**Kick-off: soft tendon-driven hand exoskeleton, left hand**

Rehabilitation clinics and research labs want to give a weak or paralysed left hand its grip back, so that the wearer can hold a bottle or a glass. A therapist fits each unit to one wearer and later refits it to another. We expect to build 20 a year. It is a supervised research device, so no medical approval is asked for.

**Needs**
- 4 N at each fingertip, 20 N over five digits, from the open hand to the fist.
- Fingers bend at least 60° at the knuckle and 35° at the middle joint; the thumb bends 40° and 50° at its two joints. An empty hand closes within 2 s.
- Thumb, index and middle finger move independently, for pinch grips.
- The hollow of the palm and the fingertip pads stay bare.
- At most 1.5 kg in all, and 150 g on the hand.
- Anything carried on the trunk fits in 320 x 240 x 45 mm, without straps and cables. Many wearers sit in a wheelchair.
- 3 hours on a charge, from the clinics' 12 V adapters (5.5 x 2.1 mm plug). Commands come by radio.
- With the power off, the wearer's good hand alone can free all digits in one action. A software fault must not keep a digit driven.
- It survives a 50 N snag and a hand leaning on it with 100 N. Use is indoors, with sweat, wiping and the odd spilled drink.

**The wearer**
Last finger joints measure 13 mm (little finger), 16 mm (other fingers) and 19 mm (thumb). The middle finger measures 48 mm from knuckle to middle joint and 33 mm on to the last joint. Arm girths go up to 280 mm at the forearm and 360 mm at the upper arm.

**Our shop**
We have a sewing room, lathes and mills, sheet-metal work, laser cutting, several kinds of 3D printing and an electronics bench. Outside suppliers do moulding, casting, plating, springs and circuit boards.

**Design reasoning**

**What 4 N at a fingertip asks for**

The middle finger is the worst single case. A ring just beyond its last joint sits 48 + 33 + 6.5 = 87.5 mm from the knuckle. A tendon over the back of the hand can pass about 15 mm above the knuckle's axis. So 4 N takes 4 x 87.5 / 15 = 23 N in the wire. I expect a cable that bends round shoulder and elbow to pass about 70% of its force, which makes 33 N at the actuator.

Bending that finger by 70°, 55° and 20° feeds out roughly 18 + 11 + 4 = 33 mm of wire. These two numbers, 33 N and 33 mm, size the drive.

**Where the motors go**

A linear servo of this class weighs 56 g. Four on the hand would be 224 g, against 150 g allowed, so the motors sit in a pack and Bowden cables carry the force. On the back, the pack would press against a wheelchair, so it hangs on the chest. Only webbing and one 8 mm buckle lie behind the wearer.

The usual tendon layout pulls on both sides of the finger. That means ten cables, and five of the wires cross the palm, which must stay bare. I use one wire per digit, over its back, and let it push as well as pull. Pushing bends the digit and pulling straightens it. The wearer's own joints are the hinges.

Thumb, index and middle finger each get a servo. Ring and little finger share one. A fifth drive row would add 24 mm to a 207 mm pack and still fit in 240 mm, but it gives a movement nobody has asked for. The load speaks against sharing, though: the two fingers need about 23 + 21 N in their wires, or 63 N at the rod of a servo rated at 38 N.

All four servos are the same bought type: 50 mm stroke, 20 mm/s, 38 N rated, 100 N peak. The thumb uses 20 mm of the stroke, the index 30, the middle finger 33 and the shared pair 31.

**A wire that pushes**

A 1.6 mm stainless strand buckles easily. Between the servo's clamp and the bulkhead it would cross a 49 mm gap. With a bending stiffness of about 1900 N mm² and both ends held, it gives way at 4π² x 1900 / 49² = 31 N, less than the 33 N needed. So each wire end is swaged into a 3 x 0.6 mm stainless tube, which slides in a printed nose and would buckle only above 2 kN.

On the finger, a tight nylon jacket stiffens the strand, a silicone tube covers it, and a hook-and-loop ring round the first phalanx holds it down. I estimate that the longest span buckles at 35 N straight and 27 N half bent, against the 23 N or so that are needed. That is still to be tested.

**Holding the sheath ends**

The sheath feels the reaction to every push. At the pack, a brass ferrule sits in a socket in the nose. The socket's floor takes the pull, and a 2.5 mm steel pin under the ferrule's neck takes the push. One pin passes through all four noses, so pulling its ring frees all five sheaths and bent digits can open. This is the release without power, which the servos need because their screws hold about 45 N when switched off.

At the hand I reckon with 115 N over all digits. Elastic loops round the digits take 25 N, friction 15 N, and a strap through the thumb's web 75 N. On 11 mm of width that presses hard on skin that may feel little. The pressure there is to be worked out, and the strap widened or padded to suit, before anyone wears it. A thin nylon plate on a 3 mm pad holds a crimped sleeve on each sheath at the wrist, under a fabric wrap.

The tip rings are self-engaging tape, 10 mm wide, on printed saddles in three sizes. Laps of 14, 21 and 28 mm at 0.1 N/mm² hold 14 to 28 N.

**The drive bases and the pack**

A stalled servo puts 100 N between its rear eye and the bulkhead. On a plain floor 23 mm wide and 2.5 mm thick, with the thrust 11.25 mm above mid-floor, that is 1125 N mm on a section modulus of 24 mm³, or 47 MPa. That is about what printed nylon bears. So two side walls carry rails above the thrust line, and the force runs between floor and rails.

The nose stands 63 mm out of the pack. A 50 N snag at its end puts 3150 N mm on a 13 x 16 mm root, about 7 MPa.

At 20 units a year nothing earns a mould. Bases, cover, saddles and guides are sintered PA12. The ferrules are turned brass, because it takes crimping. The wire clamps are milled aluminium, the tip connectors turned stainless steel. The backplate is 3 mm MDF, laser-cut and varnished all over against sweat.

**Power and faults**

Four stalled servos draw 4 x 0.65 = 2.6 A from a 4 A, 6 V converter. The battery holds 7.4 V x 4 Ah = 29.6 Wh, which at an average of 8 W lasts 3.7 h.

The controller halts a servo at 40 N, the shared one at 65 N. Behind it stands a latch that trips without software. Comparators clear it at 46 and 72 N, and a watchdog clears it when the controller goes quiet for 0.3 s. A wrong command below those forces passes the latch, so the drives' converter runs only while the good hand presses a hold-to-run button in the cover, which is wired past the controller. The rocker switch cuts the supply of all four drives. A collar on each push tube meets the bulkhead at full bend, set for each wearer.

**Putting it together and refitting it**

Each servo is bolted into its base, and the drives are screwed to the plate from the chest side. Tray, boards and battery follow. The cables are made up separately, snapped into the wrist plate and threaded through guides on two arm bands. The guide eyes are 7 mm, so a 6.5 mm pack ferrule passes and a finished cable can be changed. The wires go into the sheaths, the ferrules into the noses, and the pin goes home.

On the wearer, the therapist sets wire length and loop with the digit straight, and the collar with it bent. No wiring runs to the hand. The wrist sleeves are crimped to suit one hand, so a hand of another size needs new cables; who makes these up is to be agreed with the clinics.

**Check against the brief**

- 4 N at each fingertip: missed near a full fist, where the wire bows off the finger and I expect 1 to 2 N. A narrow ring on each finger's middle phalanx must hold the wire down there. It needs a flared eye, because the silicone tube draws back 18 + 11 = 29 mm in a fist and must slip in again; this and the grip are then to be tested. From straight to half bent it is reached by estimate, to be tested. Ring and little finger need 63 N from a servo rated at 38 N, and just 2 N below its halt. So the little finger needs its own servo in a fifth row: 33 and 30 N per rod, with mass, fuse, power plugs and run time to be worked out again.
- Joint angles: the feed allows them on the reference hand, with 70° at the finger knuckles (little finger 85°), at least 40° at the middle joints, and 50° and 60° at the thumb. The object and the joints' stiffness decide how the feed is shared, so the angles reached on a wearer are to be tested.
- Closing time: 33 / 20 = 1.65 s at the servo's full speed; to be tested with the cables' friction.
- Independent thumb, index and middle finger: met, with a servo each.
- Bare palm and pads: met. The tip tape ends 11.5 mm beyond the last joint, which leaves the last 11.5 mm of the little finger bare, and more on the others. An 11 mm strap does lie on the ball of the thumb.
- Mass: met with four drives. The budget is 1.2 kg, and a tally of the pieces comes nearer 1.3 kg. The hand carries about 65 g of fittings and 25 g of sheath.
- Pack size: met, 274 x 207 x 39 mm over noses, pin ring and the webbing under the plate, or 231 mm wide with the fifth row; the release lever must keep within the 240 mm too.
- 3 hours: 3.7 h by calculation with four drives, but the 8 W are assumed; the draw in use is to be measured, and the run time tested with an aged battery too.
- 12 V charging and radio: met by the circuit, with a 5.5 x 2.1 mm socket, a charger that takes 10 to 22 V and a radio on the shield.
- Release without power: missed in part. One pull lets bent digits open, but digits held straight still can't bend. The force is to be tested. I estimate 10 N idle but 55 N in a full grip, which is hard for a frail wearer. Once freed, the sheaths must also slide 33 mm into the noses, and the release must be lighter. A lever can't draw the pin through five noses, 4 x 24 = 96 mm, so it must turn a notched pin that lets all ferrules go at once; this, deeper sockets and slack are to be worked out.
- Software fault: met. The latch catches a hung controller and an overload, and a wrong command below 46 N (72 N on the shared servo) ends when the good hand lets go of the hold-to-run button. The button keeps that hand busy while digits move; after that the screws hold the grip, with 45 N against 33 N. The shared rod falls back from 63 to 45 N, until the little finger has its own servo.
- 50 N snag: met at the nose, 7 MPa of the 47 or so that printed nylon bears; the crimps on the sheaths are to be tested. 100 N lean: to be tested; ribs and a post carry it.
- Sweat and spills: to be tested. The face is shut and the vents look down, but the pack isn't sealed.
- Girths: met. At 280 and 360 mm the bands keep at least 19 and 26 mm of tail.

Four weak spots remain. No drive moves the thumb's base, so the thumb must be set opposite the fingers by hand; whether that will do for pinch grips is a question for the clinics. A full fist bends the little finger's strand to about 990 MPa, so wires are wear parts, changed at each fitting. How many fists one lasts isn't known yet; a bending test must set a shorter interval if need be, before delivery. The shared drive has no balance bar, so a blocked little finger gets all its push until the tape opens; its own servo ends that. The MDF bears only 0.1 N m on its screws, which therefore need thread lock.

Not yet in the model that follows:
- Fifth drive, two-way release: no wearer before these.
- Middle rings: no delivery before the fist shows 4 N.

design.py (build123d, millimetres) builds the pieces and their assembly, and ends with product, the parts list, where each made piece names the folder of its shop programs. Its other words: bodies: what moves as one, the first standing still; joins: how the copies of a body hold; joints: a tree, each at 0 in the pose drawn; holds_by: the pair that keeps a setting, or hand, or load; flexible: thin and springy; stops: copies that meet at the end of a range; couples: gears, screws, belts and cables; cables: drawn only; order: each copy with the way it comes from, and how far; show: about six seconds of the product at work; stands: false if it is held, hung or bolted down; mounted: what a wall, door or bench holds; comes_out: pulls right out; along: threaded on before the wire is fixed; prop: only held or worked on; bends: pressed aside as the other moves; part_of: the larger machine; yearly: how many are made in a year; spec: the ratings, loads, sizes and flows of such a product; drives: what moves each axis; tools: tool points with their payload. Part 1 of 3:

FILE: design.py
"""Soft tendon-driven hand exoskeleton, left hand, fitted on a jointed dummy arm.

Four linear servos in a chest pack push and pull five Bowden wires. Each wire runs over the back of a
digit to a ring at its last joint: pushing bends the digit, pulling straightens it.
"""

import functools
import math
from collections import namedtuple

from build123d import *


# ---- Tendons
WIRE_D, WIRE_HOLE = 1.6, 1.7
SHEATH_D, SHEATH_BORE, SHEATH_SEAT = 5, 2, 5.1
TUBE_D, TUBE_GAP, THREAD_D, THREAD_PAD_D, KNOT_TAIL = 4, 1, 1.2, 3, 5
JACKET_D, JACKET_SEAT = 2.5, 2.5  # nylon jacket on the wire, and its depth in the tip connector
CONNECTOR_T, CONNECTOR_HUB, CONNECTOR_EAR, CONNECTOR_HOLE, EAR_HOLE = 3, 8.5, 4.5, 4.6, 1.8
EAR_X, EAR_Z = 3.75, 3.75
KNUCKLE_FERRULE_D, KNUCKLE_FERRULE_L, KNUCKLE_SEAT_L, SPIGOT_L, SPIGOT_D, SPIGOT_NECK_L = 6, 5, 4, 3, 3.3, 1.5
BARB, MOUTH_D = 0.3, 2.6  # the barb keeps the finger tube on; the bore flares over the spigot's length
SLEEVE_L, SLEEVE_T, SLEEVE_BULGE = 15, 0.4, 7.6
LUMP_AT, LUMP_RISE, LUMP_FOOT, LUMP_TOP = 8, 5.8, 7, 3
LUMP_ROLLS = {"thumb": -20, "index": 0, "middle": -15, "ring": -40, "little": -75}
TIP_D, TIP_NECK, TIP_GROOVE, TIP_NOSE, TIP_EDGE = 5.7, 3.8, 2.8, 2.8, 0.6
TIP_REAR, TIP_CONE, TIP_FRONT, TIP_SCREW = -4.5, 6, 9.5, 3.7
TIP_RISE, TIP_THREAD_L, TIP_DRILL_L = 4.75, 3.5, 4.1
TIE_W, TIE_T, TIE_HEAD = 2.4, 0.8, 3.2

# ---- Finger rings: hook-and-loop tape
TAPE_W, TAPE_T, LAP_GAP, SQUEEZE = 10, 1, 0.05, 0.2
TIP_SIZES = {"small": 6.5, "medium": 8, "large": 9.5}
TIP_LAPS, TIP_SEWN = {"small": 14, "medium": 21, "large": 28}, 4  # under the finger
PHALANX_SIZES = {"small": 7, "medium": 8.5, "large": 9.5}
SADDLE_L, SADDLE_T, SADDLE_RISE, CRADLE_W, CRADLE_RISE = 13, 2.8, 2, 7, 3.4
BAR_X, BAR_SWEEP, BAR_T = 5.8, 26, 2
TIP_RING_AT = SADDLE_L / 2

# ---- Digits of the dummy: knuckle, then length, heading, pitch and joint radius of each phalanx
HAND_Z, JOINT_GAP = 100, 0.2
Digit = namedtuple("Digit", "knuckle lengths headings pitches radii tip tip_roll ring ring_at ring_roll flex")
DIGITS = {
    "thumb": Digit((60, 77, -30), (27.5, 39), (23, 10), (-38, -15), (10, 9.5), "large", 128, None, 0, 0, (50, 60)),
    "index": Digit((40, 98, 0), (42, 22, 35), (13.5, 11, 6), (0, 0, 0), (10, 9.5, 8), "medium", -27, "large", 26, -32, (70, 55, 20)),
    "middle": Digit((20, 104, 0), (48, 33, 27), (2, 2, 2), (0, 0, 0), (10, 9.5, 8), "medium", -6, "large", 30, 24, (70, 55, 20)),
    "ring": Digit((0, 101, 0), (48, 33, 25), (-7, -8, -6), (0, 0, 0), (9, 8.5, 8), "medium", 4, "medium", 35, -3, (70, 55, 20)),
    "little": Digit((-17, 97, 0), (43, 13, 23), (-9.5, -13, -5), (0, 0, 0), (7.5, 7, 6.5), "small", -3, "small", 35, -8, (85, 40, 20)),
}
FINGERS = ("index", "middle", "ring", "little")
THUMB_ROLL, THUMB_CURL, THUMB_PASS = 105, 9, 35  # the thumb stands below the palm and faces the fingers
SPREAD = {"index": (0, 20), "middle": (0, 10), "ring": (-10, 0), "little": (-25, 0)}  # toward the thumb; the tendons leave it free
CONVERGE = {"index": 4, "middle": 0, "ring": 0, "little": 0}  # slant of the knuckle's axis: the index closes toward the middle finger
THUMB_TIP = [(13, 1), (18, 0.96), (23, 0.91), (28, 0.84), (32.5, 0.73), (36, 0.57), (38, 0.38), (39, 0.15)]  # length and share of the radius

# ---- Knuckle connectors: place, heading, pitch, roll
ANCHORS = {
    "thumb": ((50.5, 46.5, -23), 27, -27, 20),
    "index": ((31, 74, 16.2), 15, -1, 0),
    "middle": ((20.5, 93.5, 15.6), 16, -3, 0),
    "ring": ((-9, 87, 15), 9, -2, 0),
    "little": ((-22, 87.5, 12), 2, 0, -8),
}

# ---- Knuckle loops: how far from the knuckle each passes its finger's flanks; its turn, as angle from the back and lead
LOOPS = {"index": 12, "middle": 20, "ring": 24, "little": 24}
LOOP_TURN = [(-80, 0), (-130, 3), (180, 3.5), (130, 3), (80, 0)]
THUMB_LOOP = [(55, 69, -15), (56, 80, -18.8), (52.5, 85, -28), (51, 77, -37.2), (54, 69, -37), (58.5, 56, -32.5)]

# ---- Sheaths: three places behind the wrist plate, and one between it and the knuckle connector
SHEATH_WAYS = {
    "thumb": ((-13, -103, 6.5), (-2, -70, 8.5), (13, -31, 12), (39.3, 27, -5.5)),
    "index": ((-23, -103, 0.5), (-15.5, -70, 5.5), (-3.5, -29, 12.5), (22, 47, 16.5)),
    "middle": ((-28.5, -103, -4.5), (-22.5, -70, 2), (-11, -27, 12.5), (10.5, 51, 16.3)),
    "ring": ((-32, -103, -11), (-28, -70, -4.5), (-22, -21, 9), (-12.5, 55, 15.2)),
    "little": ((-34.5, -103, -18), (-31, -70, -12), (-27, -18, 2), (-22.2, 55, 10.3)),
}

# ---- Wrist plate on its pad under the wrap; its seats as place, heading, pitch, roll
SEATS = {
    "thumb": ((26.4, 2, 8.9), 25.5, -17, 40),
    "index": ((7, 2, 16.3), 18, 3.5, 6),
    "middle": ((-2.4, 2, 16.4), 16, 4.5, -4),
    "ring": ((-18, 2, 12.6), 9, 7.5, -28),
    "little": ((-26.1, 2, 6.6), 5, 11, -48),
}
WRIST_FROM, WRIST_TO, WRIST_HEM, WRIST_T = -9, 13, -1, 1.2
SEAT_L, SEAT_W, SEAT_D, SEAT_JAW, SEAT_MOUTH, SEAT_PLAY = 13, 10, 5.3, 3.5, 4.5, 0.5
CRIMP_D, CRIMP_L = 6.5, 6
STITCH_D, STITCH_YS, STITCH_ANGLES = 1.5, (-6.5, 10.5), (-40, -24, 42, 58)  # in pairs: the thread bears on the web between two holes

# ---- Lofted shapes: y, left, right, bottom, top, fullness, height of the widest line
ARM_ROWS = [
    (-250, -35, 37, -90, -17, 2, -53.5), (-222, -38, 40, -87, -9, 2, -48), (-195, -37, 39, -81.5, -4, 2, -43),
    (-170, -37, 39, -76.5, 0.5, 2, -38), (-145, -36, 39, -71.5, 5, 2, -33), (-120, -33.5, 38, -63, 6.5, 2, -28),
    (-96, -29.5, 35.5, -54, 5.5, 2, -24), (-72, -26.5, 31.5, -45, 5, 2, -20), (-48, -24, 28, -37, 5.5, 2.1, -16),
    (-24, -23.5, 25.5, -31, 6.5, 2.2, -12), (0, -24, 25.5, -28.5, 8.5, 2.3, -10), (20, -24.5, 31, -30, 9.5, 2.4, -9),
    (40, -24.5, 40.5, -28, 10, 2.6, -7), (58, -24.5, 49, -22, 10, 2.8, -5), (75, -24.3, 50.5, -16, 10, 3, -3),
    (90, -24.3, 50, -12, 9.5, 3, -1), (104, -22, 47, -9, 7.5, 3, 0),
]
THENAR = ((30, 58, -12), 9.5)
FINGER_WEB = [(9.8, 85), (9.8, 104), (10.4, 122), (6.6, 122), (9.2, 101), (9.2, 85)]
PANEL_T, PANEL_HEM = 1.5, -5
PANEL_ROWS = [
    (20, -24.7, 38, -27, 9.7, 2.4, -9), (38, -25.2, 45, -26, 10.2, 2.6, -7), (56, -26.2, 54, -22, 10.2, 2.8, -6),
    (72, -24.8, 57, -16, 10.2, 3.2, -5), (86, -24.6, 61, -13, 9.9, 3.4, -5), (100, -24.6, 61, -11, 9.4, 3.4, -5),
]
PANEL_OUTLINE = [(-32, 30), (36, 30), (44, 47), (50, 53), (53, 63), (51.5, 78), (58.5, 85), (57, 92), (51, 95.5), (47, 91.5), (25, 90.5), (0, 92), (-32, 92.5)]
WRAP_T, WRAP_SEAM = 2, -18
WRAP_ROWS = [
    (-38, -30.5, 25.5, -34, 14.5, (4, 2.4), WRAP_SEAM), (-22, -31, 26.5, -30.3, 17, (4.6, 2.4), WRAP_SEAM),
    (-6, -32, 28.5, -28.3, 19.8, (5.4, 2.6), WRAP_SEAM), (10, -31.5, 34.5, -28.7, 20.7, (5.6, 2.8), WRAP_SEAM),
    (26, -30, 42.5, -30, 20.5, (5.6, 3), WRAP_SEAM), (42, -28, 52, -30, 19.6, (5.8, 3), WRAP_SEAM),
    (60, -27, 64, -30, 19, (6, 3), WRAP_SEAM),
]
WRAP_REAR = [(-39, -2), (-29, -16), (-15, -24.5), (0, -29.5), (15, -30.5), (26, -27), (33, -17)]
WRAP_FRONT = [(64, 37), (54, 42), (42, 46.5), (21, 48.5), (-3, 53), (-18, 55.5), (-39, 53)]
CUFF_FRONT = [(64, 4), (10, 10), (-39, 22)]  # the palm stays bare
WRIST_PAD_T, WRIST_PAD_HEM = 3, -5
WRIST_PAD_ROWS = [(-24, -23.7, 25.9, -31, 6.7, 2.2, -12), (0, -24.2, 25.8, -28.5, 8.7, 2.3, -10), (20, -24.7, 31.2, -30, 9.7, 2.4, -9), (40, -24.7, 40.7, -28, 10.2, 2.6, -9)]
WRIST_PAD_OUTLINE = [(-32, -13), (27, -13), (33, 10), (33, 17), (28, 18), (22, 30), (-32, 30)]
THUMB_STRAP_T, THUMB_STRAP_TOP = 2, 6.7
THUMB_STRAP_ROWS = [
    (-8, -34, 30.5, -30.5, 30, 2.6, WRAP_SEAM), (10, -33.5, 36.5, -30.8, 30, 2.8, WRAP_SEAM), (26, -29, 39, -30.3, 30, 2.7, -12), (42, -26, 44, -27.7, 30, 2.9, -5),
    (58, -26, 50.5, -22.2, 30, 3.3, 2), (74, -26, 52, -16.5, 30, 4, THUMB_STRAP_TOP), (90, -26, 52, -12.2, 30, 4.5, THUMB_STRAP_TOP), (100, -26, 52, -10, 30, 4.5, THUMB_STRAP_TOP),
]
THUMB_STRAP_EDGES = [(23, -2), (28.5, 24), (29, 45), (26.5, 61), (30.5, 70.5), (41, 75), (56, 81)], [(12, 0), (18, 24), (18, 44), (15.5, 62), (22, 78), (38, 86), (56, 92)]
LABEL_L, LABEL_W, LABEL_R, LABEL_T, LABEL_AT, LABEL_TURN = 18, 23, 1, 0.5, (-38.5, 32), 5
TAB_W, TAB_LAP, TAB_SEWN, TAB_R, TAB_FALL, TAB_AT, TAB_TURN = 22, 20, 8, 20, 1.1, (30.4, -7), 14

# ---- Arm and bands
ELBOW, ELBOW_R, ELBOW_BEND = (1, -250, -53.15), 40, 70
UPPER_ARM_R, UPPER_ARM_L, UPPER_BAND_AT = 44, 175, 130
FOREARM_R, FOREARM_PITCH, FOREARM_BAND = 38, 11, (1, -170, -38)
BAND_W, WEB_T, BAND_SEWN = 20, 1.5, 8
GUIDE_R, GUIDE_WALL, GUIDE_PLAY, GUIDE_SWEEP, GUIDE_T = 30, 1.4, 0.25, 11, 6
EYE_R, EYE_RISE, EYE_STEP, EYE_HOLE, EYE_WALL = 46, 8.4, 10.3, 7, 1.6  # a pack ferrule passes through an eye
# Arm radius, roll of the guide, buckle from the guide, and the tail that lets the bands out to girths of 310 and 400
BANDS = {"forearm": (FOREARM_R, -52, 180, 60), "upper": (UPPER_ARM_R, -15, 95, 110)}
BUCKLE_T, BUCKLE_BAR, BUCKLE_BAR_D, BUCKLE_RAIL = 8, 20, 3, 3
ELBOW_PASS, ELBOW_PITCH, SHEATH_RUN = (-6, -250, -4), 7.5, 25

# ---- Chest pack
PACK_L, PACK_W, PACK_H, PACK_CORNER, PACK_EDGE = 210, 200, 33, 10, 4
PLATE_T, WALL = 3, 2
PACK_AT = (520, -300, 2 * WEB_T + LAP_GAP)
COVER_SCREWS = [(x, y) for x in (-96, 96) for y in (-91, 91)]
CLEAR_M3, SINK_M3, CLEAR_M4, PRINTED_M4, INSERT_D, INSERT_L, BOSS_D = 3.4, 6.7, 4.2, 4.5, 4, 4, 8
STRAP_W, STRAP_X, STRAP_SLOT_Y, STRAP_SLOT = 25, 62, 82, 6
STRAP_RISE, STRAP_REACH, STRAP_BEND, LOCK_AT, LOCK_BAR, LOCK_T, STRAP_TAIL = 22, 105, 10, 55, 7, 6, 35
BACK_AT, BACK_TAIL = 135, 50  # the back strap lies between the shoulder blades
SWITCH_AT, SWITCH_WELL, SWITCH_CUT = (34, -87), 5.2, (19.2, 12.9)
HOLD_AT, HOLD_D, HOLD_LUG = (-84, -83.5), 12, 2  # hold-to-run button, on the side of the good hand
JACK_X, JACK_Z, JACK_WELL = 76, 19, 2
VENT_L, VENT_W, VENT_PITCH, VENT_COUNT, VENT_Z = 16, 2, 5, 17, 16
LAMP_D, LAMP_SKIN, CAP_LIP, CAP_STEM = 5, 0.8, 1, 6
POST_AT, POST_D, COVER_RIB_XS, COVER_RIB_H = (9, -21.5), 5, (-40, 60), 4.5

# ---- Drives: linear servo of the L16 pattern, along x from its rear eye
CLOSED, DRAWN_OUT = 118, 2  # the digits lie straight when the rods have only the sheaths' play left to go in
FEED = {"thumb": 20, "index": 30, "middle": 33, "ring": 31}  # the wire that bends this hand's digits fully, of the servo's 50
CASE_FROM, CASE_L, CASE_W, CASE_H, SERVO_TUBE, SERVO_TUBE_L = 5, 52, 18, 20, 12, 55
ROD_D, ROD_L, EYE_D, SERVO_EYE_HOLE, REAR_EYE_T, ROD_EYE_T = 9, 62, 9, 4.25, 8, 6
DRIVES = ("thumb", "index", "middle", "ring")
DRIVE_X, DRIVE_Y, DRIVE_PITCH, TWIN_PITCH = -89.5, -6, 24, 8
BASE_W, BASE_T, LUG_H, FORK_W, FORK_PLAY, PRINT_PLAY = 23, 2.5, 5.5, 14, 0.2, 0.6
RIB_T, RIB_H, CRADLE_X, CRADLE_T = 2, 6.5, 104, 4
RAIL_Z, RAIL_H, RAIL_W, GUSSET_FROM, GUSSET_TO, WINDOW_R = 18.5, 4, 3, 11, 22, 2
AXIS_Z = BASE_T + CASE_H / 2
BULKHEAD_X, BULKHEAD_T, BULKHEAD_H = 181.5, 3, 24
NOSE_X, NOSE_W, NOSE_H, NOSE_R, NOSE_TIP, NOSE_TIP_R = PACK_L / 2 - DRIVE_X, 13, 16, 3, 12.5, 5
SOCKET_X, SOCKET_D, BELL_L, BELL_D = 233.5, 6.8, 8, 9.5
LUGS = [(-8, 0), (188, -7.5), (188, 7.5)]
PACK_FERRULE_D, PACK_FERRULE_L, PACK_SEAT_L, GROOVE_AT, GROOVE_W, GROOVE_D, LEAD_IN = 6.5, 16, 9, 4, 2.8, 3.5, 0.5
NOSE_END = SOCKET_X + PACK_FERRULE_L + BELL_L
PIN_D, PIN_HOLE, PIN_DROP, PIN_PAST = 2.5, 2.8, 3.1, 10  # the release pin passes under the ferrules' necks
PIN_RING_AT, PIN_RING_R, PIN_RING_H, PIN_KNEE_R, PIN_CATCH, PIN_TAIL, PIN_FLARE = 32, 8, 22, 5, 0.7, 9, 30
PUSH_D, PUSH_WALL, PUSH_L, PUSH_HOLE, PUSH_GUIDE = 3, 0.6, 61, 3.1, 3.5
COLLAR_D, COLLAR_L = 7, 5  # DIN 705 A 3
CLAMP_H, CLAMP_BACK, CLAMP_NOSE, CLAMP_SLOT, CLAMP_SCREW, CLAMP_TIP_W, CLAMP_R = 9, 5.3, 12.5, 6.2, 9.3, 7, 2.2
WIRE_GRIP, CLAMP_THREAD_L, CLAMP_DRILL_L = 5, 4.5, 5.25

# ---- Electronics
BOARD_T, CONTROLLER_AT, CONTROLLER_L, CONTROLLER_W = 1.6, (-96.5, -75), 101.6, 53.3
BOARD_HOLES = [(15.24, 50.8), (66.04, 35.56), (90.17, 50.8), (96.52, 2.54)]  # Arduino Mega pattern
PIN_PITCH, SOCKET_H, HEADER_H, NUT_H = 2.54, 8.5, 2.5, 2.4
HEADERS = [(27.94, 2.54, 8), (50.8, 2.54, 6), (23.876, 50.8, 8), (45.72, 50.8, 8)]  # first pin and count, Arduino shield pattern
USB_Y, USB_W, USB_H, USB_OUT, USB_MOUTH = 38.1, 12, 10.8, 6.2, (8.5, 7.8)
SHIELD_FROM, SHIELD_MARGIN, SHIELD_R = 10, 1.6, 2
CONTROLLER_Z = PLATE_T + NUT_H
SHIELD_Z = CONTROLLER_Z + BOARD_T + SOCKET_H + HEADER_H
PLUG_PITCH, PLUG_DEPTH, PLUG_Z, PLUG_L, PLUG_H, PLUG_IN, PLUG_BARB = 2.5, 9.4, 3, 7.5, 4.1, 5, 0.5  # JST XH, side entry
SERVO_PLUG_YS, BATTERY_PLUG_X, PANEL_PLUG_X = [40 - k * 11.2 for k in range(4)], 87.3, 73.4
LED_AT = (50, 44)
BATTERY_AT, BATTERY = (57, -48.5), (85, 42, 23)
TRAY_WALL, TRAY_FLOOR, TRAY_H, TRAY_PLAY = 1.6, 1.5, 14, 0.5
TRAY_LUGS = [(x, y) for x in (-32, 32) for y in (-26.5, 26.5)]
PAD_L, PAD_W, PAD_R, PAD_T = 70, 34, 4, 5
SERVO_CORE_D, POWER_CORE_D, SERVO_LEAD_Z, LEAD_LANE = 1.1, 1.6, 23, -101
SLACK_X, SLACK_Y, SLACK_Z, SLACK_R = -70, -91, 12.5, 5.5  # a loop that lets the cover be lifted and laid aside

LOW = (Align.CENTER, Align.CENTER, Align.MIN)
HIGH = (Align.CENTER, Align.CENTER, Align.MAX)
FROM_X = (Align.MIN, Align.CENTER, Align.CENTER)
ON_X = (Align.MIN, Align.CENTER, Align.MIN)


# ======== Geometry

def sin(degrees):
    return math.sin(math.radians(degrees))


def cos(degrees):
    return math.cos(math.radians(degrees))


def polar(radius, angle):
    """A point at an angle from the top, toward +x."""
    return radius * sin(angle), radius * cos(angle)


def frame(at, heading=0, pitch=0, roll=0):
    """A frame whose y runs along the limb and whose z points to its back."""
    return Pos(*at) * Rot(0, 0, -heading) * Rot(pitch, 0, 0) * Rot(0, roll, 0)


def point(place, x=0, y=0, z=0):
    return (place * Pos(x, y, z)).position


def way(place, x=0, y=1, z=0):
    return (point(place, x, y, z) - point(place)).normalized()


def turned(profile, axis=Axis.Z):
    """Revolves a profile that is drawn on the xy plane (about y) or the xz plane (about x or z)."""
    with BuildPart() as part:
        with BuildSketch(Plane.XY if axis == Axis.Y else Plane.XZ):
            Polygon(*profile, align=None)
        revolve(axis=axis)
    return part.part


def set_screw_hole(d, drill, thread_depth, drill_depth):
    """A blind tapped hole that crosses a bore; its screw presses what lies in the bore against solid metal."""
    return turned([(0, 0), (d / 2, 0), (d / 2, -thread_depth), (drill / 2, -thread_depth), (drill / 2, -drill_depth), (0, -drill_depth - 0.3 * drill)])


def section(y, x0, x1, z0, z1, n, mid):
    """Points of a superellipse across y; n is its fullness, or (above, below)."""
    above, below = n if isinstance(n, tuple) else (n, n)
    points = []
    for angle in range(0, 360, 15):
        c, s = cos(angle), sin(angle)
        power = above if s >= 0 else below
        reach = (abs(c) ** power + abs(s) ** power) ** (-1 / power)
        points.append(Vector((x0 + x1) / 2 + (x1 - x0) / 2 * reach * c, y, mid + (z1 - mid if s >= 0 else mid - z0) * reach * s))
    return points


def hull(rows, grow=0):
    """A smooth body through rows, grown all round by a cloth's thickness."""
    rings, faces = [section(*row) for row in rows], []
    for k, ring in enumerate(rings):
        grown = []
        for i, p in enumerate(ring):
            across, along = ring[(i + 1) % len(ring)] - ring[i - 1], rings[min(k + 1, len(rings) - 1)][i] - rings[max(k - 1, 0)][i]
            out = Vector(across.Z, 0, -across.X).normalized()
            grown.append(p + out * grow * math.hypot(1, along.dot(out) / along.Y))
        faces.append(Face(Wire([Edge.make_spline(grown, periodic=True, parameters=list(range(len(ring) + 1)))])))
    with BuildPart() as part:
        loft(faces)
    return part.part


def tape_course(pulleys, lead=0, tail=0):
    """The centre line of a tape laid round pulleys (u, v, radius; positive to the left, 0 at a free end).
    Gives its steps as (start, heading, length, radius, turn); lead and tail are its lengths on the first and last pulley."""
    runs = []
    for (u0, v0, r0), (u1, v1, r1) in zip(pulleys, pulleys[1:]):
        span = math.hypot(u1 - u0, v1 - v0)
        runs.append((math.degrees(math.atan2(v1 - v0, u1 - u0) - math.asin((r1 - r0) / span)), math.sqrt(span ** 2 - (r1 - r0) ** 2)))
    steps = []
    for k, (u, v, r) in enumerate(pulleys):
        before = runs[k - 1][0] if k else runs[0][0] - (math.degrees(lead / r) if r else 0)
        after = runs[k][0] if k < len(runs) else runs[-1][0] + (math.degrees(tail / r) if r else 0)
        if r:
            turn = math.copysign((math.copysign(1, r) * (after - before)) % 360, r)
            steps.append((Vector(u + r * sin(before), v - r * cos(before)), before, math.radians(turn) * r, r, turn))
        if k < len(runs):
            steps.append((Vector(u + r * sin(after), v - r * cos(after)), after, runs[k][1], 0, 0))
    return steps


def tape(course, width, thickness):
    """A tape along its course on the xz plane, as wide as given along y."""
    def edge(step, side, share):
        start, heading, length, r, turn = step
        left = lambda angle: Vector(-sin(angle), cos(angle))
        if r:
            return start + left(heading) * r + left(heading + turn * share) * (side * thickness / 2 - r)
        return start + Vector(cos(heading), sin(heading)) * length * share + left(heading) * side * thickness / 2

    with BuildPart() as part:
        with BuildSketch(Plane.XZ):
            with BuildLine():
                for side in (1, -1):
                    for step in course:
                        if step[3]:
                            ThreePointArc(*(edge(step, side, share) for share in (0, 0.5, 1)))
                        else:
                            Line(edge(step, side, 0), edge(step, side, 1))
                Line(edge(course[0], 1, 0), edge(course[0], -1, 0))
                Line(edge(course[-1], 1, 1), edge(course[-1], -1, 1))
            make_face()
        extrude(amount=width / 2, both=True)
    return part.part


def sector(inner, outer, start, end):
    """A piece of a ring, between two angles from the top."""
    with BuildSketch() as sketch:
        with BuildLine():
            ThreePointArc(polar(inner, start), polar(inner, (start + end) / 2), polar(inner, end))
            ThreePointArc(polar(outer, start), polar(outer, (start + end) / 2), polar(outer, end))
            Line(polar(inner, start), polar(outer, start))
            Line(polar(inner, end), polar(outer, end))
        make_face()
    return sketch.sketch


# ======== Where things lie

HAND = Pos(0, 0, HAND_Z)
PACK = Pos(*PACK_AT) * Rot(0, 0, 180)
UPPER_ARM = HAND * frame(ELBOW, -ELBOW_BEND)
BAND_PLACE = {
    "forearm": HAND * frame(FOREARM_BAND, 0, FOREARM_PITCH, BANDS["forearm"][1]),
    "upper": UPPER_ARM * frame((0, -UPPER_BAND_AT, 0), roll=BANDS["upper"][1]),
}
GUIDE_PLACE = {k: place * Pos(0, 0, BANDS[k][0]) for k, place in BAND_PLACE.items()}
BUCKLE_PLACE = {k: place * Rot(0, BANDS[k][2], 0) * Pos(0, 0, BANDS[k][0] + BUCKLE_T / 2) for k, place in BAND_PLACE.items()}
ANCHOR = {k: HAND * frame(*place) for k, place in ANCHORS.items()}
SEAT = {k: HAND * frame(*place) for k, place in SEATS.items()}
FERRULE_PLACE = {k: place * Pos(0, CONNECTOR_T, 0) for k, place in ANCHOR.items()}


def phalanx_place(name, k):
    digit, at = DIGITS[name], point(HAND, *DIGITS[name].knuckle)
    for i in range(k):
        at = point(frame(at, digit.headings[i], digit.pitches[i]), y=digit.lengths[i])
    return frame(at, digit.headings[k], digit.pitches[k], THUMB_ROLL if name == "thumb" else 0)


def last(name):
    return len(DIGITS[name].lengths) - 1


SADDLE_PLACE = {k: phalanx_place(k, last(k)) * frame((0, TIP_RING_AT, 0), roll=d.tip_roll - THUMB_ROLL * (k == "thumb")) for k, d in DIGITS.items()}
TIP_PLACE = {k: SADDLE_PLACE[k] * Pos(0, 0, TIP_SIZES[d.tip] + TIP_RISE) for k, d in DIGITS.items()}
RING_PLACE = {k: phalanx_place(k, 0) * frame((0, DIGITS[k].ring_at, 0), roll=DIGITS[k].ring_roll) for k in FINGERS}
BASE_PLACE = {k: PACK * Pos(DRIVE_X, DRIVE_Y + i * DRIVE_PITCH, PLATE_T) for i, k in enumerate(DRIVES)}
SERVO_PLACE = {k: place * Pos(0, 0, AXIS_Z) for k, place in BASE_PLACE.items()}
ROD_PLACE = {k: place * Pos(CLOSED + DRAWN_OUT, 0, 0) for k, place in SERVO_PLACE.items()}
DRIVE_OF = {"thumb": ("thumb", 0), "index": ("index", 0), "middle": ("middle", 0), "ring": ("ring", -TWIN_PITCH / 2), "little": ("ring", TWIN_PITCH / 2)}
SOCKET_PLACE = {k: SERVO_PLACE[drive] * Pos(SOCKET_X, side, 0) for k, (drive, side) in DRIVE_OF.items()}
PIN_PLACE = SERVO_PLACE["ring"] * Pos(SOCKET_X + GROOVE_AT, 0, -PIN_DROP) * Rot(0, 0, 90) * Rot(90, 0, 0)
PIN_L = (len(DRIVES) - 1) * DRIVE_PITCH + PIN_PAST
PUSH_PLACE = {k: ROD_PLACE[drive] * Pos(CLAMP_NOSE - WIRE_GRIP, side, 0) for k, (drive, side) in DRIVE_OF.items()}
COLLAR_PLACE = {k: SERVO_PLACE[drive] * Pos(BULKHEAD_X - FEED[drive] - COLLAR_L / 2, side, 0) for k, (drive, side) in DRIVE_OF.items()}
CONTROLLER = PACK * Pos(*CONTROLLER_AT, CONTROLLER_Z)
SHIELD = PACK * Pos(*CONTROLLER_AT, SHIELD_Z)
TRAY = PACK * Pos(*BATTERY_AT, PLATE_T)
SWITCH = PACK * Pos(*SWITCH_AT, PACK_H - SWITCH_WELL)
JACK = PACK * Pos(JACK_X, JACK_WELL - PACK_W / 2, JACK_Z) * Rot(90, 0, 0)
SERVO_PLUGS = [SHIELD * Pos(SHIELD_FROM + PLUG_IN, y, BOARD_T + PLUG_Z) * Rot(0, 0, -90) for y in SERVO_PLUG_YS]
BATTERY_PLUG, PANEL_PLUG = (SHIELD * Pos(x, PLUG_IN - SHIELD_MARGIN, BOARD_T + PLUG_Z) for x in (BATTERY_PLUG_X, PANEL_PLUG_X))
STRAP_PLACE = [PACK * Pos(side * STRAP_X, 0, 0) * Rot(0, 0, 90) for side in (-1, 1)]
BACK_PLACE = PACK * Pos(0, BACK_AT, BUCKLE_BAR_D / 2)
EYES = {k: (polar(EYE_R, (2 - i) * EYE_STEP)[0], polar(EYE_R, (2 - i) * EYE_STEP)[1] - EYE_R + EYE_RISE) for i, k in enumerate(DIGITS)}


def wire_sides(twin):
    return (-TWIN_PITCH / 2, TWIN_PITCH / 2) if twin else (0,)


def plate_holes():
    """All screws through the backplate; they are countersunk on the chest side."""
    drives = [(DRIVE_X + x, DRIVE_Y + i * DRIVE_PITCH + y) for i in range(len(DRIVES)) for x, y in LUGS]
    tray = [(BATTERY_AT[0] + x, BATTERY_AT[1] + y) for x, y in TRAY_LUGS]
    boards = [(CONTROLLER_AT[0] + x, CONTROLLER_AT[1] + y) for x, y in BOARD_HOLES]
    return drives, tray, COVER_SCREWS, boards


def strap_slots():
    return [(i * STRAP_X, j * STRAP_SLOT_Y) for i in (-1, 1) for j in (-1, 1)]


@functools.cache
def sheath_path(name):
    """From the bottom of the pack ferrule, through both guides and the wrist plate, to the bottom of the knuckle ferrule."""
    socket, anchor, (x, z) = SOCKET_PLACE[name], ANCHOR[name], EYES[name]
    upper, fore = GUIDE_PLACE["upper"], GUIDE_PLACE["forearm"]
    elbow = HAND * frame(ELBOW_PASS, -ELBOW_BEND / 2) * Pos((2 - list(DIGITS).index(name)) * ELBOW_PITCH, 0, 0)
    out, mouth, entry = way(socket, 1, 0, 0), point(socket, PACK_FERRULE_L + BELL_L), point(anchor, y=-1)
    seat, run, (*behind, ahead) = SEAT[name], SEAT_L / 2 + 1, (point(HAND, *p) for p in SHEATH_WAYS[name])
    with BuildLine() as path:
        Line(point(socket, PACK_FERRULE_L - PACK_SEAT_L), mouth)
        Spline(mouth, point(upper, x, -SHEATH_RUN, z), tangents=(out, way(upper)))
        Line(point(upper, x, -SHEATH_RUN, z), point(upper, x, GUIDE_T, z))
        Spline(point(upper, x, GUIDE_T, z), point(elbow, z=z - EYE_RISE), point(fore, x, -GUIDE_T, z), tangents=(way(upper), way(fore)))
        Line(point(fore, x, -GUIDE_T, z), point(fore, x, GUIDE_T, z))
        Spline(point(fore, x, GUIDE_T, z), *behind, point(seat, y=-run), tangents=(way(fore), way(seat)))
        Line(point(seat, y=-run), point(seat, y=run))
        Spline(point(seat, y=run), ahead, entry, tangents=(way(seat), way(anchor)))
        Line(entry, point(anchor, y=CONNECTOR_T + KNUCKLE_SEAT_L))
    return path.wire()


# ======== Hand fittings

def make_knuckle_connector():
    with BuildPart() as part:
        with BuildSketch(Plane.XZ) as outline:
            Circle(CONNECTOR_HUB / 2)
            with Locations((-EAR_X, EAR_Z), (EAR_X, EAR_Z)):
                Circle(CONNECTOR_EAR / 2)
            fillet([v for v in outline.vertices() if 0.5 < v.Y and abs(v.X) < CONNECTOR_HUB / 2], 1.5)
        extrude(amount=-CONNECTOR_T)
        fillet(part.faces().filter_by(Plane.XZ).edges(), 0.5)
        with BuildSketch(Plane.XZ):
            Circle(CONNECTOR_HOLE / 2)
            with Locations((-EAR_X, EAR_Z), (EAR_X, EAR_Z)):
                Circle(EAR_HOLE / 2)
        extrude(amount=-CONNECTOR_T, mode=Mode.SUBTRACT)
    return part.part


def knuckle_ferrule_profile():
    """Outside, from the spigot's tip to the sheath's end, as (radius, y)."""
    end, r = KNUCKLE_FERRULE_L + SPIGOT_L, KNUCKLE_FERRULE_D / 2
    return [(SPIGOT_D / 2, end), (SPIGOT_D / 2 + BARB, end - 1), (SPIGOT_D / 2 + BARB, KNUCKLE_FERRULE_L), (r - 0.3, KNUCKLE_FERRULE_L), (r, KNUCKLE_FERRULE_L - 0.3), (r, 0)]


def mouth_radius():
    """Of the arc that leaves the ferrule's bore without an edge."""
    flare = (MOUTH_D - SHEATH_BORE) / 2
    return (SPIGOT_L ** 2 + flare ** 2) / (2 * flare)


def make_knuckle_ferrule():
    """The straight bore ends behind the knuckle's axis, and the wire leaves through a bell mouth."""
    bore, seat, outside = SHEATH_BORE / 2, SHEATH_SEAT / 2, knuckle_ferrule_profile()
    lip, throat = (MOUTH_D / 2, KNUCKLE_FERRULE_L + SPIGOT_L), (bore, KNUCKLE_FERRULE_L)
    with BuildPart() as part:
        with BuildSketch():
            with BuildLine():
                Polyline(lip, *outside, (seat, 0), (seat, KNUCKLE_SEAT_L), (bore, KNUCKLE_SEAT_L), throat)
                TangentArc(throat, lip, tangent=(0, 1))
            make_face()
            with Locations((SPIGOT_D / 2, KNUCKLE_FERRULE_L)):
                Rectangle(2 * BARB, SPIGOT_NECK_L, align=Align.MIN, mode=Mode.SUBTRACT)
        revolve(axis=Axis.Y)
    return part.part


def make_junction_sleeve():
    """Shrunk over the knuckle ferrule and the root of the finger tube."""
    rear, front = KNUCKLE_FERRULE_D / 2, TUBE_D / 2 + 0.05
    with BuildPart() as part:
        with BuildSketch():
            with BuildLine():
                Spline((rear + SLEEVE_T, 0), (rear + SLEEVE_T, 3.5), (SLEEVE_BULGE / 2, LUMP_AT - 0.5), (rear, SLEEVE_L - 3.5), (front + SLEEVE_T, SLEEVE_L))
                Polyline((front + SLEEVE_T, SLEEVE_L), (0, SLEEVE_L), (0, 0), (rear + SLEEVE_T, 0))
            make_face()
        revolve(axis=Axis.Y)
        with Locations((0, LUMP_AT, LUMP_RISE)):
            Cone(LUMP_FOOT / 2, LUMP_TOP / 2, LUMP_RISE - 1, align=HIGH)
        fillet(part.edges().group_by(Axis.Z)[-1], 1.2)
        add(turned([(0, 0), (rear, 0), (rear, KNUCKLE_FERRULE_L + 1), (front, KNUCKLE_FERRULE_L + SPIGOT_L + 2), (front, SLEEVE_L), (0, SLEEVE_L)], Axis.Y), mode=Mode.SUBTRACT)
    return part.part


def tip_profile():
    """Outside of the rear edge and of the nose, as (radius, y)."""
    r, nose = TIP_D / 2, TIP_NOSE / 2
    return [(r - TIP_EDGE, TIP_REAR), (r, TIP_REAR + TIP_EDGE)], [(r, TIP_CONE), (nose, TIP_CONE + 1.5), (nose, TIP_FRONT - 0.2), (nose - 0.2, TIP_FRONT)]


def make_tip_connector():
    (rear, nose), r, neck, half = tip_profile(), TIP_D / 2, TIP_NECK / 2, TIP_GROOVE / 2
    with BuildPart() as part:
        with BuildSketch():
            Polygon((WIRE_HOLE / 2, TIP_REAR), *rear, (r, -half), (neck, -half), (neck, half), (r, half), *nose, (WIRE_HOLE / 2, TIP_FRONT), align=None)
        revolve(axis=Axis.Y)
        with BuildSketch(Plane.XZ.offset(-TIP_REAR)):
            Circle(JACKET_D / 2)  # takes the jacket's end
        extrude(amount=-JACKET_SEAT, mode=Mode.SUBTRACT)
        with Locations((0, TIP_SCREW, r)):
            add(set_screw_hole(2, 1.6, TIP_THREAD_L, TIP_DRILL_L), mode=Mode.SUBTRACT)  # sets the wire's length
    return part.part


def saddle_bars(size):
    """Angles of the two edges of the bar that the tape folds round."""
    inner = math.degrees(math.asin(BAR_X / (TIP_SIZES[size] + SADDLE_RISE)))
    return inner, inner + BAR_SWEEP


def make_saddle(size):
    r, (inner, outer) = TIP_SIZES[size], saddle_bars(size)
    bar, window = r + SADDLE_RISE, TAPE_W / 2 + 0.25
    with BuildPart() as part:
        with BuildSketch(Plane.XZ) as rim:
            add(sector(r, r + SADDLE_T, -outer - 6, outer + 6))
            fillet(rim.vertices(), 1)
        extrude(amount=SADDLE_L / 2, both=True)
        with BuildSketch(Plane.XZ):
            Rectangle(4 * r, 4 * r)
            Rectangle(CRADLE_W, 4 * r, mode=Mode.SUBTRACT)
        extrude(amount=window, both=True, mode=Mode.SUBTRACT)
        with BuildSketch(Plane.XZ):
            for side in (-1, 1):
                a, b = polar(bar, side * inner), polar(bar, side * outer)
                SlotCenterPoint(((a[0] + b[0]) / 2, (a[1] + b[1]) / 2), b, BAR_T)
            with Locations((0, r + 1)):
                Rectangle(CRADLE_W, CRADLE_RISE - 1, align=(Align.CENTER, Align.MIN))
        extrude(amount=SADDLE_L / 2, both=True)
        with BuildSketch(Plane.XZ):
            with Locations((0, r + TIP_RISE)):
                Circle(TIP_D / 2)
        extrude(amount=SADDLE_L, both=True, mode=Mode.SUBTRACT)
        with Locations((0, 0, r)):
            Box(CRADLE_W + 0.2, TIP_GROOVE - 0.2, 4 * CRADLE_RISE, mode=Mode.SUBTRACT)
        with Locations((0, 0, r + TIE_T + 0.2)):
            Box(TIP_NECK, TIP_GROOVE - 0.2, TIP_RISE - TIP_NECK / 2 - TIE_T - 0.2, align=LOW)  # bridge that keys the connector's groove
    return part.part


def make_tip_tie():
    low, r = TIE_T + 0.2 - TIP_RISE, TIP_NECK / 2
    with BuildPart() as part:
        with BuildSketch(Plane.XZ):
            Circle(r + TIE_T)
            with Locations((0, (low - TIE_T) / 2)):
                Rectangle(2 * (r + TIE_T), TIE_T - low)
            with Locations((r + TIE_T, 1)):
                RectangleRounded(TIE_HEAD - 0.6, TIE_HEAD - 0.6, 0.5)
            Circle(r, mode=Mode.SUBTRACT)
            with Locations((0, low / 2)):
                Rectangle(2 * r, -low, mode=Mode.SUBTRACT)
        extrude(amount=TIE_W / 2, both=True)
    return part.part


def tip_ring_course(size):
    """Sewn round one bar of the saddle, under the finger, round the other bar, and back under the finger on itself.
    The tape is the self-engaging kind, with hooks and loops mixed on its outer face: at 0.1 N/mm2 the lap holds 14 to 28 N."""
    r, (inner, outer) = TIP_SIZES[size] - SQUEEZE, saddle_bars(size)
    lap, fold = (0, 0, -(r + 1.5 * TAPE_T + LAP_GAP)), lambda angle: (*polar(TIP_SIZES[size] + SADDLE_RISE, angle), -1.5 * TAPE_T)
    return tape_course([lap, fold(-outer), fold(-inner), (0, 0, r + TAPE_T / 2), fold(inner), fold(outer), lap], TIP_SEWN, TIP_LAPS[size])


def make_tip_ring(size):
    return tape(tip_ring_course(size), TAPE_W, TAPE_T)


def phalanx_ring_course(size):
    """Back-to-back tape, once round finger and tube, with a lap of about half a turn."""
    r = PHALANX_SIZES[size] - SQUEEZE
    return tape_course([(0, 0, -(r + TAPE_T / 2)), (0, PHALANX_SIZES[size] - 0.9, -(TUBE_D + 1 + TAPE_T / 2)), (0, 0, -(r + 1.5 * TAPE_T + LAP_GAP))], 4.1 * r, 4 * r)


def make_phalanx_ring(size):
    return tape(phalanx_ring_course(size), TAPE_W, TAPE_T)


# ======== Wrap

def wrap_outline(front):
    with BuildSketch() as sketch:
        with BuildLine():
            Spline(*WRAP_REAR)
            Polyline(WRAP_REAR[-1], (front[0][0], WRAP_REAR[-1][1]), front[0])
            Spline(*front)
            Line(front[-1], WRAP_REAR[0])
        make_face()
    return sketch.sketch


def panel_outline():
    with BuildSketch() as sketch:
        Polygon(*PANEL_OUTLINE, align=None)
        fillet([v for v in sketch.vertices() if v.X > 40], 2)
    return sketch.sketch


def shaped_cloth(rows, thickness, outline, edge, side=1):
    """Cloth stretched over a last, above or below the height of its edge, and trimmed to an outline."""
    with BuildPart() as part:
        add(hull(rows, thickness))
        add(hull(rows), mode=Mode.SUBTRACT)
        with BuildSketch(Plane.XY.offset(edge)):
            add(outline)
        extrude(amount=50, dir=(0, 0, side), mode=Mode.INTERSECT)
    return part.part


def make_wrap():
    return shaped_cloth(WRAP_ROWS, WRAP_T, wrap_outline(WRAP_FRONT), WRAP_SEAM)


def make_wrist_cuff():
    return shaped_cloth(WRAP_ROWS, WRAP_T, wrap_outline(CUFF_FRONT), WRAP_SEAM, -1)


def make_hand_panel():
    return shaped_cloth(PANEL_ROWS, PANEL_T, panel_outline(), PANEL_HEM)


def wrist_pad_outline():
    with BuildSketch() as sketch:
        Polygon(*WRIST_PAD_OUTLINE, align=None)
    return sketch.sketch


def make_wrist_pad():
    """Lies between skin and wrist plate, and is sewn to the hand panel's rear edge."""
    return shaped_cloth(WRIST_PAD_ROWS, WRIST_PAD_T, wrist_pad_outline(), WRIST_PAD_HEM)


def thumb_strap_outline(inner, outer):
    with BuildSketch() as sketch:
        with BuildLine():
            Spline(*inner)
            Spline(*outer)
            Line(inner[0], outer[0])
            Line(inner[-1], outer[-1])
        make_face()
    return sketch.sketch


def make_thumb_strap():
    """From the hand panel's tab through the thumb's web and along its root to the cuff, as on a wrist brace; it lies on the ball of the thumb, and the hollow of the palm stays bare.
    It keeps panel, pad and wrist plate from sliding toward the elbow: of 115 N of push the loops take 25, friction 15 and this strap 75."""
    return shaped_cloth(THUMB_STRAP_ROWS, THUMB_STRAP_T, thumb_strap_outline(*THUMB_STRAP_EDGES), THUMB_STRAP_TOP, -1)


def make_wrist_plate():
    """A thin arch, smooth underneath and sewn on the pad: 40 N from the wrap spread over 1500 mm2. Each sheath snaps into a seat from above, and its crimp sleeve
    lies sunk in the seat's pocket. The thumb strap takes the reaction of the push; the heel of the hand, through the cuff, takes that of the pull."""
    seats, pocket = [frame(*seat) for seat in SEATS.values()], CRIMP_D + SEAT_PLAY
    throat, lead = SEAT_MOUTH / 2, SEAT_JAW - 1.5
    with BuildPart() as part:
        with Locations((0, WRIST_FROM, WRIST_HEM)):
            Box(100, WRIST_TO - WRIST_FROM, 40, align=(Align.CENTER, Align.MIN, Align.MIN))
        add(hull(WRIST_PAD_ROWS, WRIST_PAD_T + WRIST_T), mode=Mode.INTERSECT)
        with Locations(*(seat * Pos(0, 0, SEAT_JAW) for seat in seats)):
            Box(SEAT_W, SEAT_L, SEAT_W + 2, align=HIGH)
        add(hull(WRIST_PAD_ROWS, WRIST_PAD_T), mode=Mode.SUBTRACT)
        add(hull(WRAP_ROWS), mode=Mode.INTERSECT)
        for seat in seats:
            with BuildSketch(Plane(seat * Plane.XZ.location)):
                Circle(SEAT_D / 2)
                Polygon((throat, 0), (throat, lead), (throat + 0.8, SEAT_JAW + 0.1), (-throat - 0.8, SEAT_JAW + 0.1), (-throat, lead), (-throat, 0), align=None)
            extrude(amount=SEAT_L / 2 + 1, both=True, mode=Mode.SUBTRACT)
            with BuildSketch(Plane(seat * Plane.XZ.location)):
                with Locations((0, pocket / 2)):
                    SlotOverall(2 * pocket, pocket, rotation=90)
            extrude(amount=(CRIMP_L + SEAT_PLAY) / 2, both=True, mode=Mode.SUBTRACT)
        with Locations(*(frame((0, y, WRIST_HEM), roll=angle) for y in STITCH_YS for angle in STITCH_ANGLES)):
            Cylinder(STITCH_D / 2, 50, align=LOW, mode=Mode.SUBTRACT)
    return part.part


def make_label():
    with BuildPart() as part:
        with BuildSketch():
            RectangleRounded(LABEL_L, LABEL_W, LABEL_R)
        extrude(amount=LABEL_T)
    return part.part


def closure_tab_course():
    """From its end on the wrap, over the opening, to the end that is sewn to the cuff."""
    return tape_course([(-TAB_LAP, -TAB_FALL, 0), (0, TAPE_T / 2 - TAB_R, -TAB_R), (TAB_SEWN, -TAB_FALL, 0)])


def make_closure_tab():
    return tape(closure_tab_course(), TAB_W, TAPE_T)


# ======== Sheaths, arm bands and harness

def make_sheath(name):
    path = sheath_path(name).moved(Pos(-point(ANCHOR[name])))
    ends = [[Wire.make_circle(d / 2, Plane(path @ t, z_dir=path % t)) for d in (SHEATH_D, SHEATH_BORE)] for t in (0, 1)]
    walls = [face for circle in ends[0] for face in Shell.sweep(circle, path).faces()]
    with BuildPart() as part:
        add(Solid(Shell([*walls, *(Face(outer, [bore]) for outer, bore in ends)])))
    return part.part


def plain_tube(plane, d, bore, start, end):
    with BuildPart() as part:
        with BuildSketch(plane.offset(start)):
            Circle(d / 2)
            Circle(bore / 2, mode=Mode.SUBTRACT)
        extrude(amount=end - start)
    return part.part


def make_crimp_sleeve():
    """Crimped on the sheath where the wearer's hand puts the wrist plate."""
    return plain_tube(Plane.XZ, CRIMP_D, SHEATH_SEAT, -CRIMP_L / 2, CRIMP_L / 2)


def make_push_tube():
    """Swaged on the wire's end. It spans the gap from clamp to bulkhead and never leaves the bore in the base's nose; it would buckle at 2 kN."""
    return plain_tube(Plane.YZ, PUSH_D, PUSH_D - 2 * PUSH_WALL, 0, PUSH_L)


def make_pack_ferrule():
    """Crimped on the sheath, and sunk in the nose of its base. The socket's floor takes the pull; the release pin in its groove takes the push."""
    r, a, b = PACK_FERRULE_D / 2, GROOVE_AT - GROOVE_W / 2, GROOVE_AT + GROOVE_W / 2
    floor, bore, seat = PACK_FERRULE_L - PACK_SEAT_L, SHEATH_BORE / 2, SHEATH_SEAT / 2
    with BuildPart() as part:
        with BuildSketch():
            Polygon((0, bore + LEAD_IN), (LEAD_IN, bore), (floor, bore), (floor, seat), (PACK_FERRULE_L, seat), (PACK_FERRULE_L, r),
                    (b, r), (b, GROOVE_D / 2), (a, GROOVE_D / 2), (a, r), (LEAD_IN, r), (0, r - LEAD_IN), align=None)
        revolve(axis=Axis.X)
    return part.part


def knee_centre():
    """Above the drives' axis: the release pin's knee lies in a notch in the top of the twin nose."""
    top = (NOSE_H + (NOSE_TIP - NOSE_H) * (SOCKET_X + GROOVE_AT - NOSE_X) / (NOSE_END - NOSE_X)) / 2
    return top - PIN_CATCH + PIN_D / 2 + PIN_KNEE_R


def release_pin_course():
    """From the tip through all four noses, round the finger ring, and back to the knee that clips it in."""
    knee = PIN_DROP + knee_centre()
    tail = (-PIN_KNEE_R * sin(PIN_FLARE) - PIN_TAIL * cos(PIN_FLARE), knee - PIN_KNEE_R * cos(PIN_FLARE) + PIN_TAIL * sin(PIN_FLARE), 0)
    return tape_course([(-PIN_L, 0, 0), *((PIN_RING_AT, v, PIN_RING_R) for v in (PIN_RING_R, PIN_RING_H - PIN_RING_R)), (0, knee, -PIN_KNEE_R), tail])


def make_release_pin():
    course = release_pin_course()
    (start, heading, long, _, _) = course[-1]
    ends = [step[0] for step in course] + [start + Vector(cos(heading), sin(heading)) * long]
    with BuildPart() as part:
        with BuildLine():
            for (a, toward, _, r, _), b in zip(course, ends[1:]):
                if r:
                    TangentArc(a, b, tangent=(cos(toward), sin(toward)))
                else:
                    Line(a, b)
        with BuildSketch(Plane.YZ.offset(-PIN_L)):
            Circle(PIN_D / 2)
        sweep()
        chamfer([part.edges().filter_by(GeomType.CIRCLE).sort_by_distance(end)[0] for end in (ends[0], ends[-1])], LEAD_IN)
    return part.part

def make_sheath_guide():
    """Rides on an arm band, which passes through its slot; five eyes carry the sheaths."""
    under = GUIDE_R - GUIDE_WALL - GUIDE_PLAY
    over = GUIDE_R + WEB_T + GUIDE_PLAY + GUIDE_WALL
    with BuildPart() as part:
        with BuildSketch(Plane.XZ):
            with Locations((0, -under)):
                add(sector(under, over, -GUIDE_SWEEP, GUIDE_SWEEP))
        extrude(amount=BAND_W / 2 + 2.5, both=True)
        with BuildSketch(Plane.XZ):
            eyes = list(EYES.values())
            SlotArc(Edge.make_three_point_arc(*eyes[::2]), EYE_HOLE + 2 * EYE_WALL)
            with Locations((0, over - under - 1)):
                Rectangle(10, EYE_RISE - over + under + 1, align=(Align.CENTER, Align.MIN))
        extrude(amount=GUIDE_T / 2, both=True)
        with BuildSketch(Plane.XZ):
            with Locations(*EYES.values()):
                Circle(EYE_HOLE / 2)
        extrude(amount=BAND_W, both=True, mode=Mode.SUBTRACT)
        with BuildSketch(Plane.XZ):
            with Locations((0, -under)):
                add(sector(GUIDE_R - GUIDE_PLAY, over - GUIDE_WALL, -4 * GUIDE_SWEEP, 4 * GUIDE_SWEEP))
        extrude(amount=BAND_W / 2 + 0.5, both=True, mode=Mode.SUBTRACT)
    return part.part


def band_course(name):
    """From one half of the buckle round the arm, through the guide, to the other half."""
    r, _, buckle, tail = BANDS[name]
    arm, lap = (0, 0, r - SQUEEZE + WEB_T / 2), (0, 0, -(r - SQUEEZE + 1.5 * WEB_T + LAP_GAP))
    guide = (0, r + GUIDE_WALL + GUIDE_PLAY - GUIDE_R, GUIDE_R + WEB_T / 2)
    high = r + BUCKLE_T / 2
    bar = lambda side: (*polar(math.hypot(BUCKLE_BAR, high), buckle + side * math.degrees(math.atan2(BUCKLE_BAR, high))), -(BUCKLE_BAR_D + WEB_T) / 2)
    return tape_course([lap, bar(-1), arm, guide, arm, bar(1), lap], BAND_SEWN, tail)


def make_arm_band(name):
    return tape(band_course(name), BAND_W, WEB_T)


def buckle_end(side):
    """Two rails and the bar that takes the webbing."""
    with BuildPart() as part:
        with Locations(*((side * (BUCKLE_BAR - 3), y * (BAND_W + 1 + BUCKLE_RAIL) / 2, 0) for y in (-1, 1))):
            Box(12, BUCKLE_RAIL, BUCKLE_T - 2)
        with Locations((side * BUCKLE_BAR, 0, 0)):
            Cylinder(BUCKLE_BAR_D / 2, BAND_W + 2, rotation=(90, 0, 0))
    return part.part


def make_buckle_socket():  # side-release buckle for 20 mm webbing
    wide = BAND_W + 1 + 2 * BUCKLE_RAIL
    with BuildPart() as part:
        with Locations((-2, 0, 0)):
            Box(22, wide, BUCKLE_T)
        fillet(part.edges().filter_by(Axis.X), 1)
        with Locations((-1, 0, 0)):
            Box(20, wide - 3, BUCKLE_T - 3, mode=Mode.SUBTRACT)
        with Locations((-4, -wide / 2 - 2, 0), (-4, wide / 2 + 2, 0)):
            Cylinder(6.5, BUCKLE_T, mode=Mode.SUBTRACT)
        add(buckle_end(-1))
    return part.part


def make_buckle_plug():  # side-release buckle for 20 mm webbing
    wide = BAND_W + 1 + 2 * BUCKLE_RAIL
    with BuildPart() as part:
        with Locations((9, 0, 0)):
            Box(4, wide, BUCKLE_T, align=FROM_X)
        fillet(part.edges().filter_by(Axis.X), 1)
        with BuildSketch():
            with Locations((1, 0)):
                Rectangle(18, 3)
            for s in (-1, 1):
                Polygon(*[(x, s * y) for x, y in ((10, 9), (10, 11), (1.5, 11), (1.5, 13.3), (-3, 13.3), (-9, 10), (-9, 8.5))[::s]], align=None)
        extrude(amount=BUCKLE_T / 2 - 1.7, both=True)
        add(buckle_end(1))
    return part.part


def strap_point(side, along, above=0):
    """A point on the run that rises from the plate's edge, as (u, v)."""
    u = PACK_W / 2 + 3 + (STRAP_BEND - above) * sin(STRAP_RISE) + along * cos(STRAP_RISE)
    return side * u, STRAP_BEND + PLATE_T + WEB_T / 2 - (STRAP_BEND - above) * cos(STRAP_RISE) + along * sin(STRAP_RISE)


def shoulder_strap_course():
    """A loop along the plate's chest side, up through a slot at each end and out under the cover; a ladder lock closes it."""
    bend, top, floor, fold = 1.5 * WEB_T, PLATE_T + WEB_T / 2, -1.5 * WEB_T - LAP_GAP, (BUCKLE_BAR_D + WEB_T) / 2
    jog = lambda side: [(side * (STRAP_SLOT_Y - STRAP_SLOT / 2), bend - WEB_T / 2, bend), (side * (STRAP_SLOT_Y + STRAP_SLOT / 2), top - bend, -bend)]
    edge = lambda side: (side * (PACK_W / 2 + 3), top + STRAP_BEND, STRAP_BEND)
    big = (strap_point(1, STRAP_REACH)[1] - floor) / (1 + cos(STRAP_RISE))
    loop = lambda side: (*strap_point(side, STRAP_REACH, -big), -big)
    lap = WEB_T + LAP_GAP
    end = lambda s: [(*strap_point(-1, LOCK_AT + s * LOCK_BAR, fold), fold), (*strap_point(-1, LOCK_AT + s * (LOCK_BAR + 14), lap + STRAP_BEND), -STRAP_BEND),
                     (*strap_point(-1, LOCK_AT + s * (LOCK_BAR + STRAP_TAIL), lap), 0)]
    return tape_course([*end(-1)[::-1], edge(-1), *jog(-1)[::-1], *jog(1), edge(1), loop(1), loop(-1), *end(1)])


def make_shoulder_strap():
    return tape(shoulder_strap_course(), STRAP_W, WEB_T)


def back_strap_course():
    """From its end on a shoulder strap, round a bar of the back buckle, and back on itself."""
    fold, lap = (BUCKLE_BAR_D + WEB_T) / 2, WEB_T + LAP_GAP
    return tape_course([(STRAP_X + STRAP_W / 2, -fold, 0), (BUCKLE_BAR, 0, -fold), (BUCKLE_BAR + 14, lap - fold + STRAP_BEND, STRAP_BEND), (BUCKLE_BAR + BACK_TAIL, lap - fold, 0)])


def make_back_strap():
    """Two of them and a buckle join the shoulder loops behind the wearer, so that these can't slide off."""
    return tape(back_strap_course(), BAND_W, WEB_T)


def make_ladder_lock():  # for 25 mm webbing
    with BuildPart() as part:
        with BuildSketch(Plane.XZ):
            SlotOverall(2 * LOCK_BAR + 14, LOCK_T)
        extrude(amount=STRAP_W / 2 + 0.5 + BUCKLE_RAIL, both=True)
        Box(4 * LOCK_BAR + 14, STRAP_W + 1, LOCK_T, mode=Mode.SUBTRACT)
        Box(4, STRAP_W + 2, LOCK_T)
        with Locations((-LOCK_BAR, 0, 0), (LOCK_BAR, 0, 0)):
            Cylinder(BUCKLE_BAR_D / 2, STRAP_W + 2, rotation=(90, 0, 0))
    return part.part


# ======== Drives

def make_servo_case():
    with BuildPart() as part:
        with Locations((CASE_FROM, 0, 0)):
            Box(CASE_L, CASE_W, CASE_H, align=FROM_X)
        fillet(part.edges().filter_by(Axis.X), 1.5)
        with BuildSketch(Plane.YZ.offset(CASE_FROM + CASE_L)):
            RectangleRounded(SERVO_TUBE, SERVO_TUBE, 1)
        extrude(amount=SERVO_TUBE_L)
        with BuildSketch(Plane.XZ):
            Circle(EYE_D / 2)
            Rectangle(CASE_FROM, EYE_D, align=(Align.MIN, Align.CENTER))
            Circle(SERVO_EYE_HOLE / 2, mode=Mode.SUBTRACT)
        extrude(amount=REAR_EYE_T / 2, both=True)
        with BuildSketch(Plane.YZ.offset(CLOSED - ROD_L - 6)):
            Circle(ROD_D / 2 + 0.05)
        extrude(amount=ROD_L + 6, mode=Mode.SUBTRACT)
        with Locations((CASE_FROM + CASE_L / 2 - 3, 0, CASE_H / 2)):
            with GridLocations(CASE_L - 14, CASE_W - 7, 2, 2):
                Hole(1.5, 0.6)  # heads of the lid's screws
    return part.part


def make_servo_rod():
    with BuildPart() as part:
        with BuildSketch(Plane.YZ.offset(-5.5)):
            Circle(ROD_D / 2)
        extrude(amount=-ROD_L)
        with BuildSketch(Plane.XZ):
            Circle(EYE_D / 2)
            Rectangle(6, ROD_EYE_T, align=(Align.MAX, Align.CENTER))
            Circle(SERVO_EYE_HOLE / 2, mode=Mode.SUBTRACT)
        extrude(amount=ROD_EYE_T / 2, both=True)
    return part.part
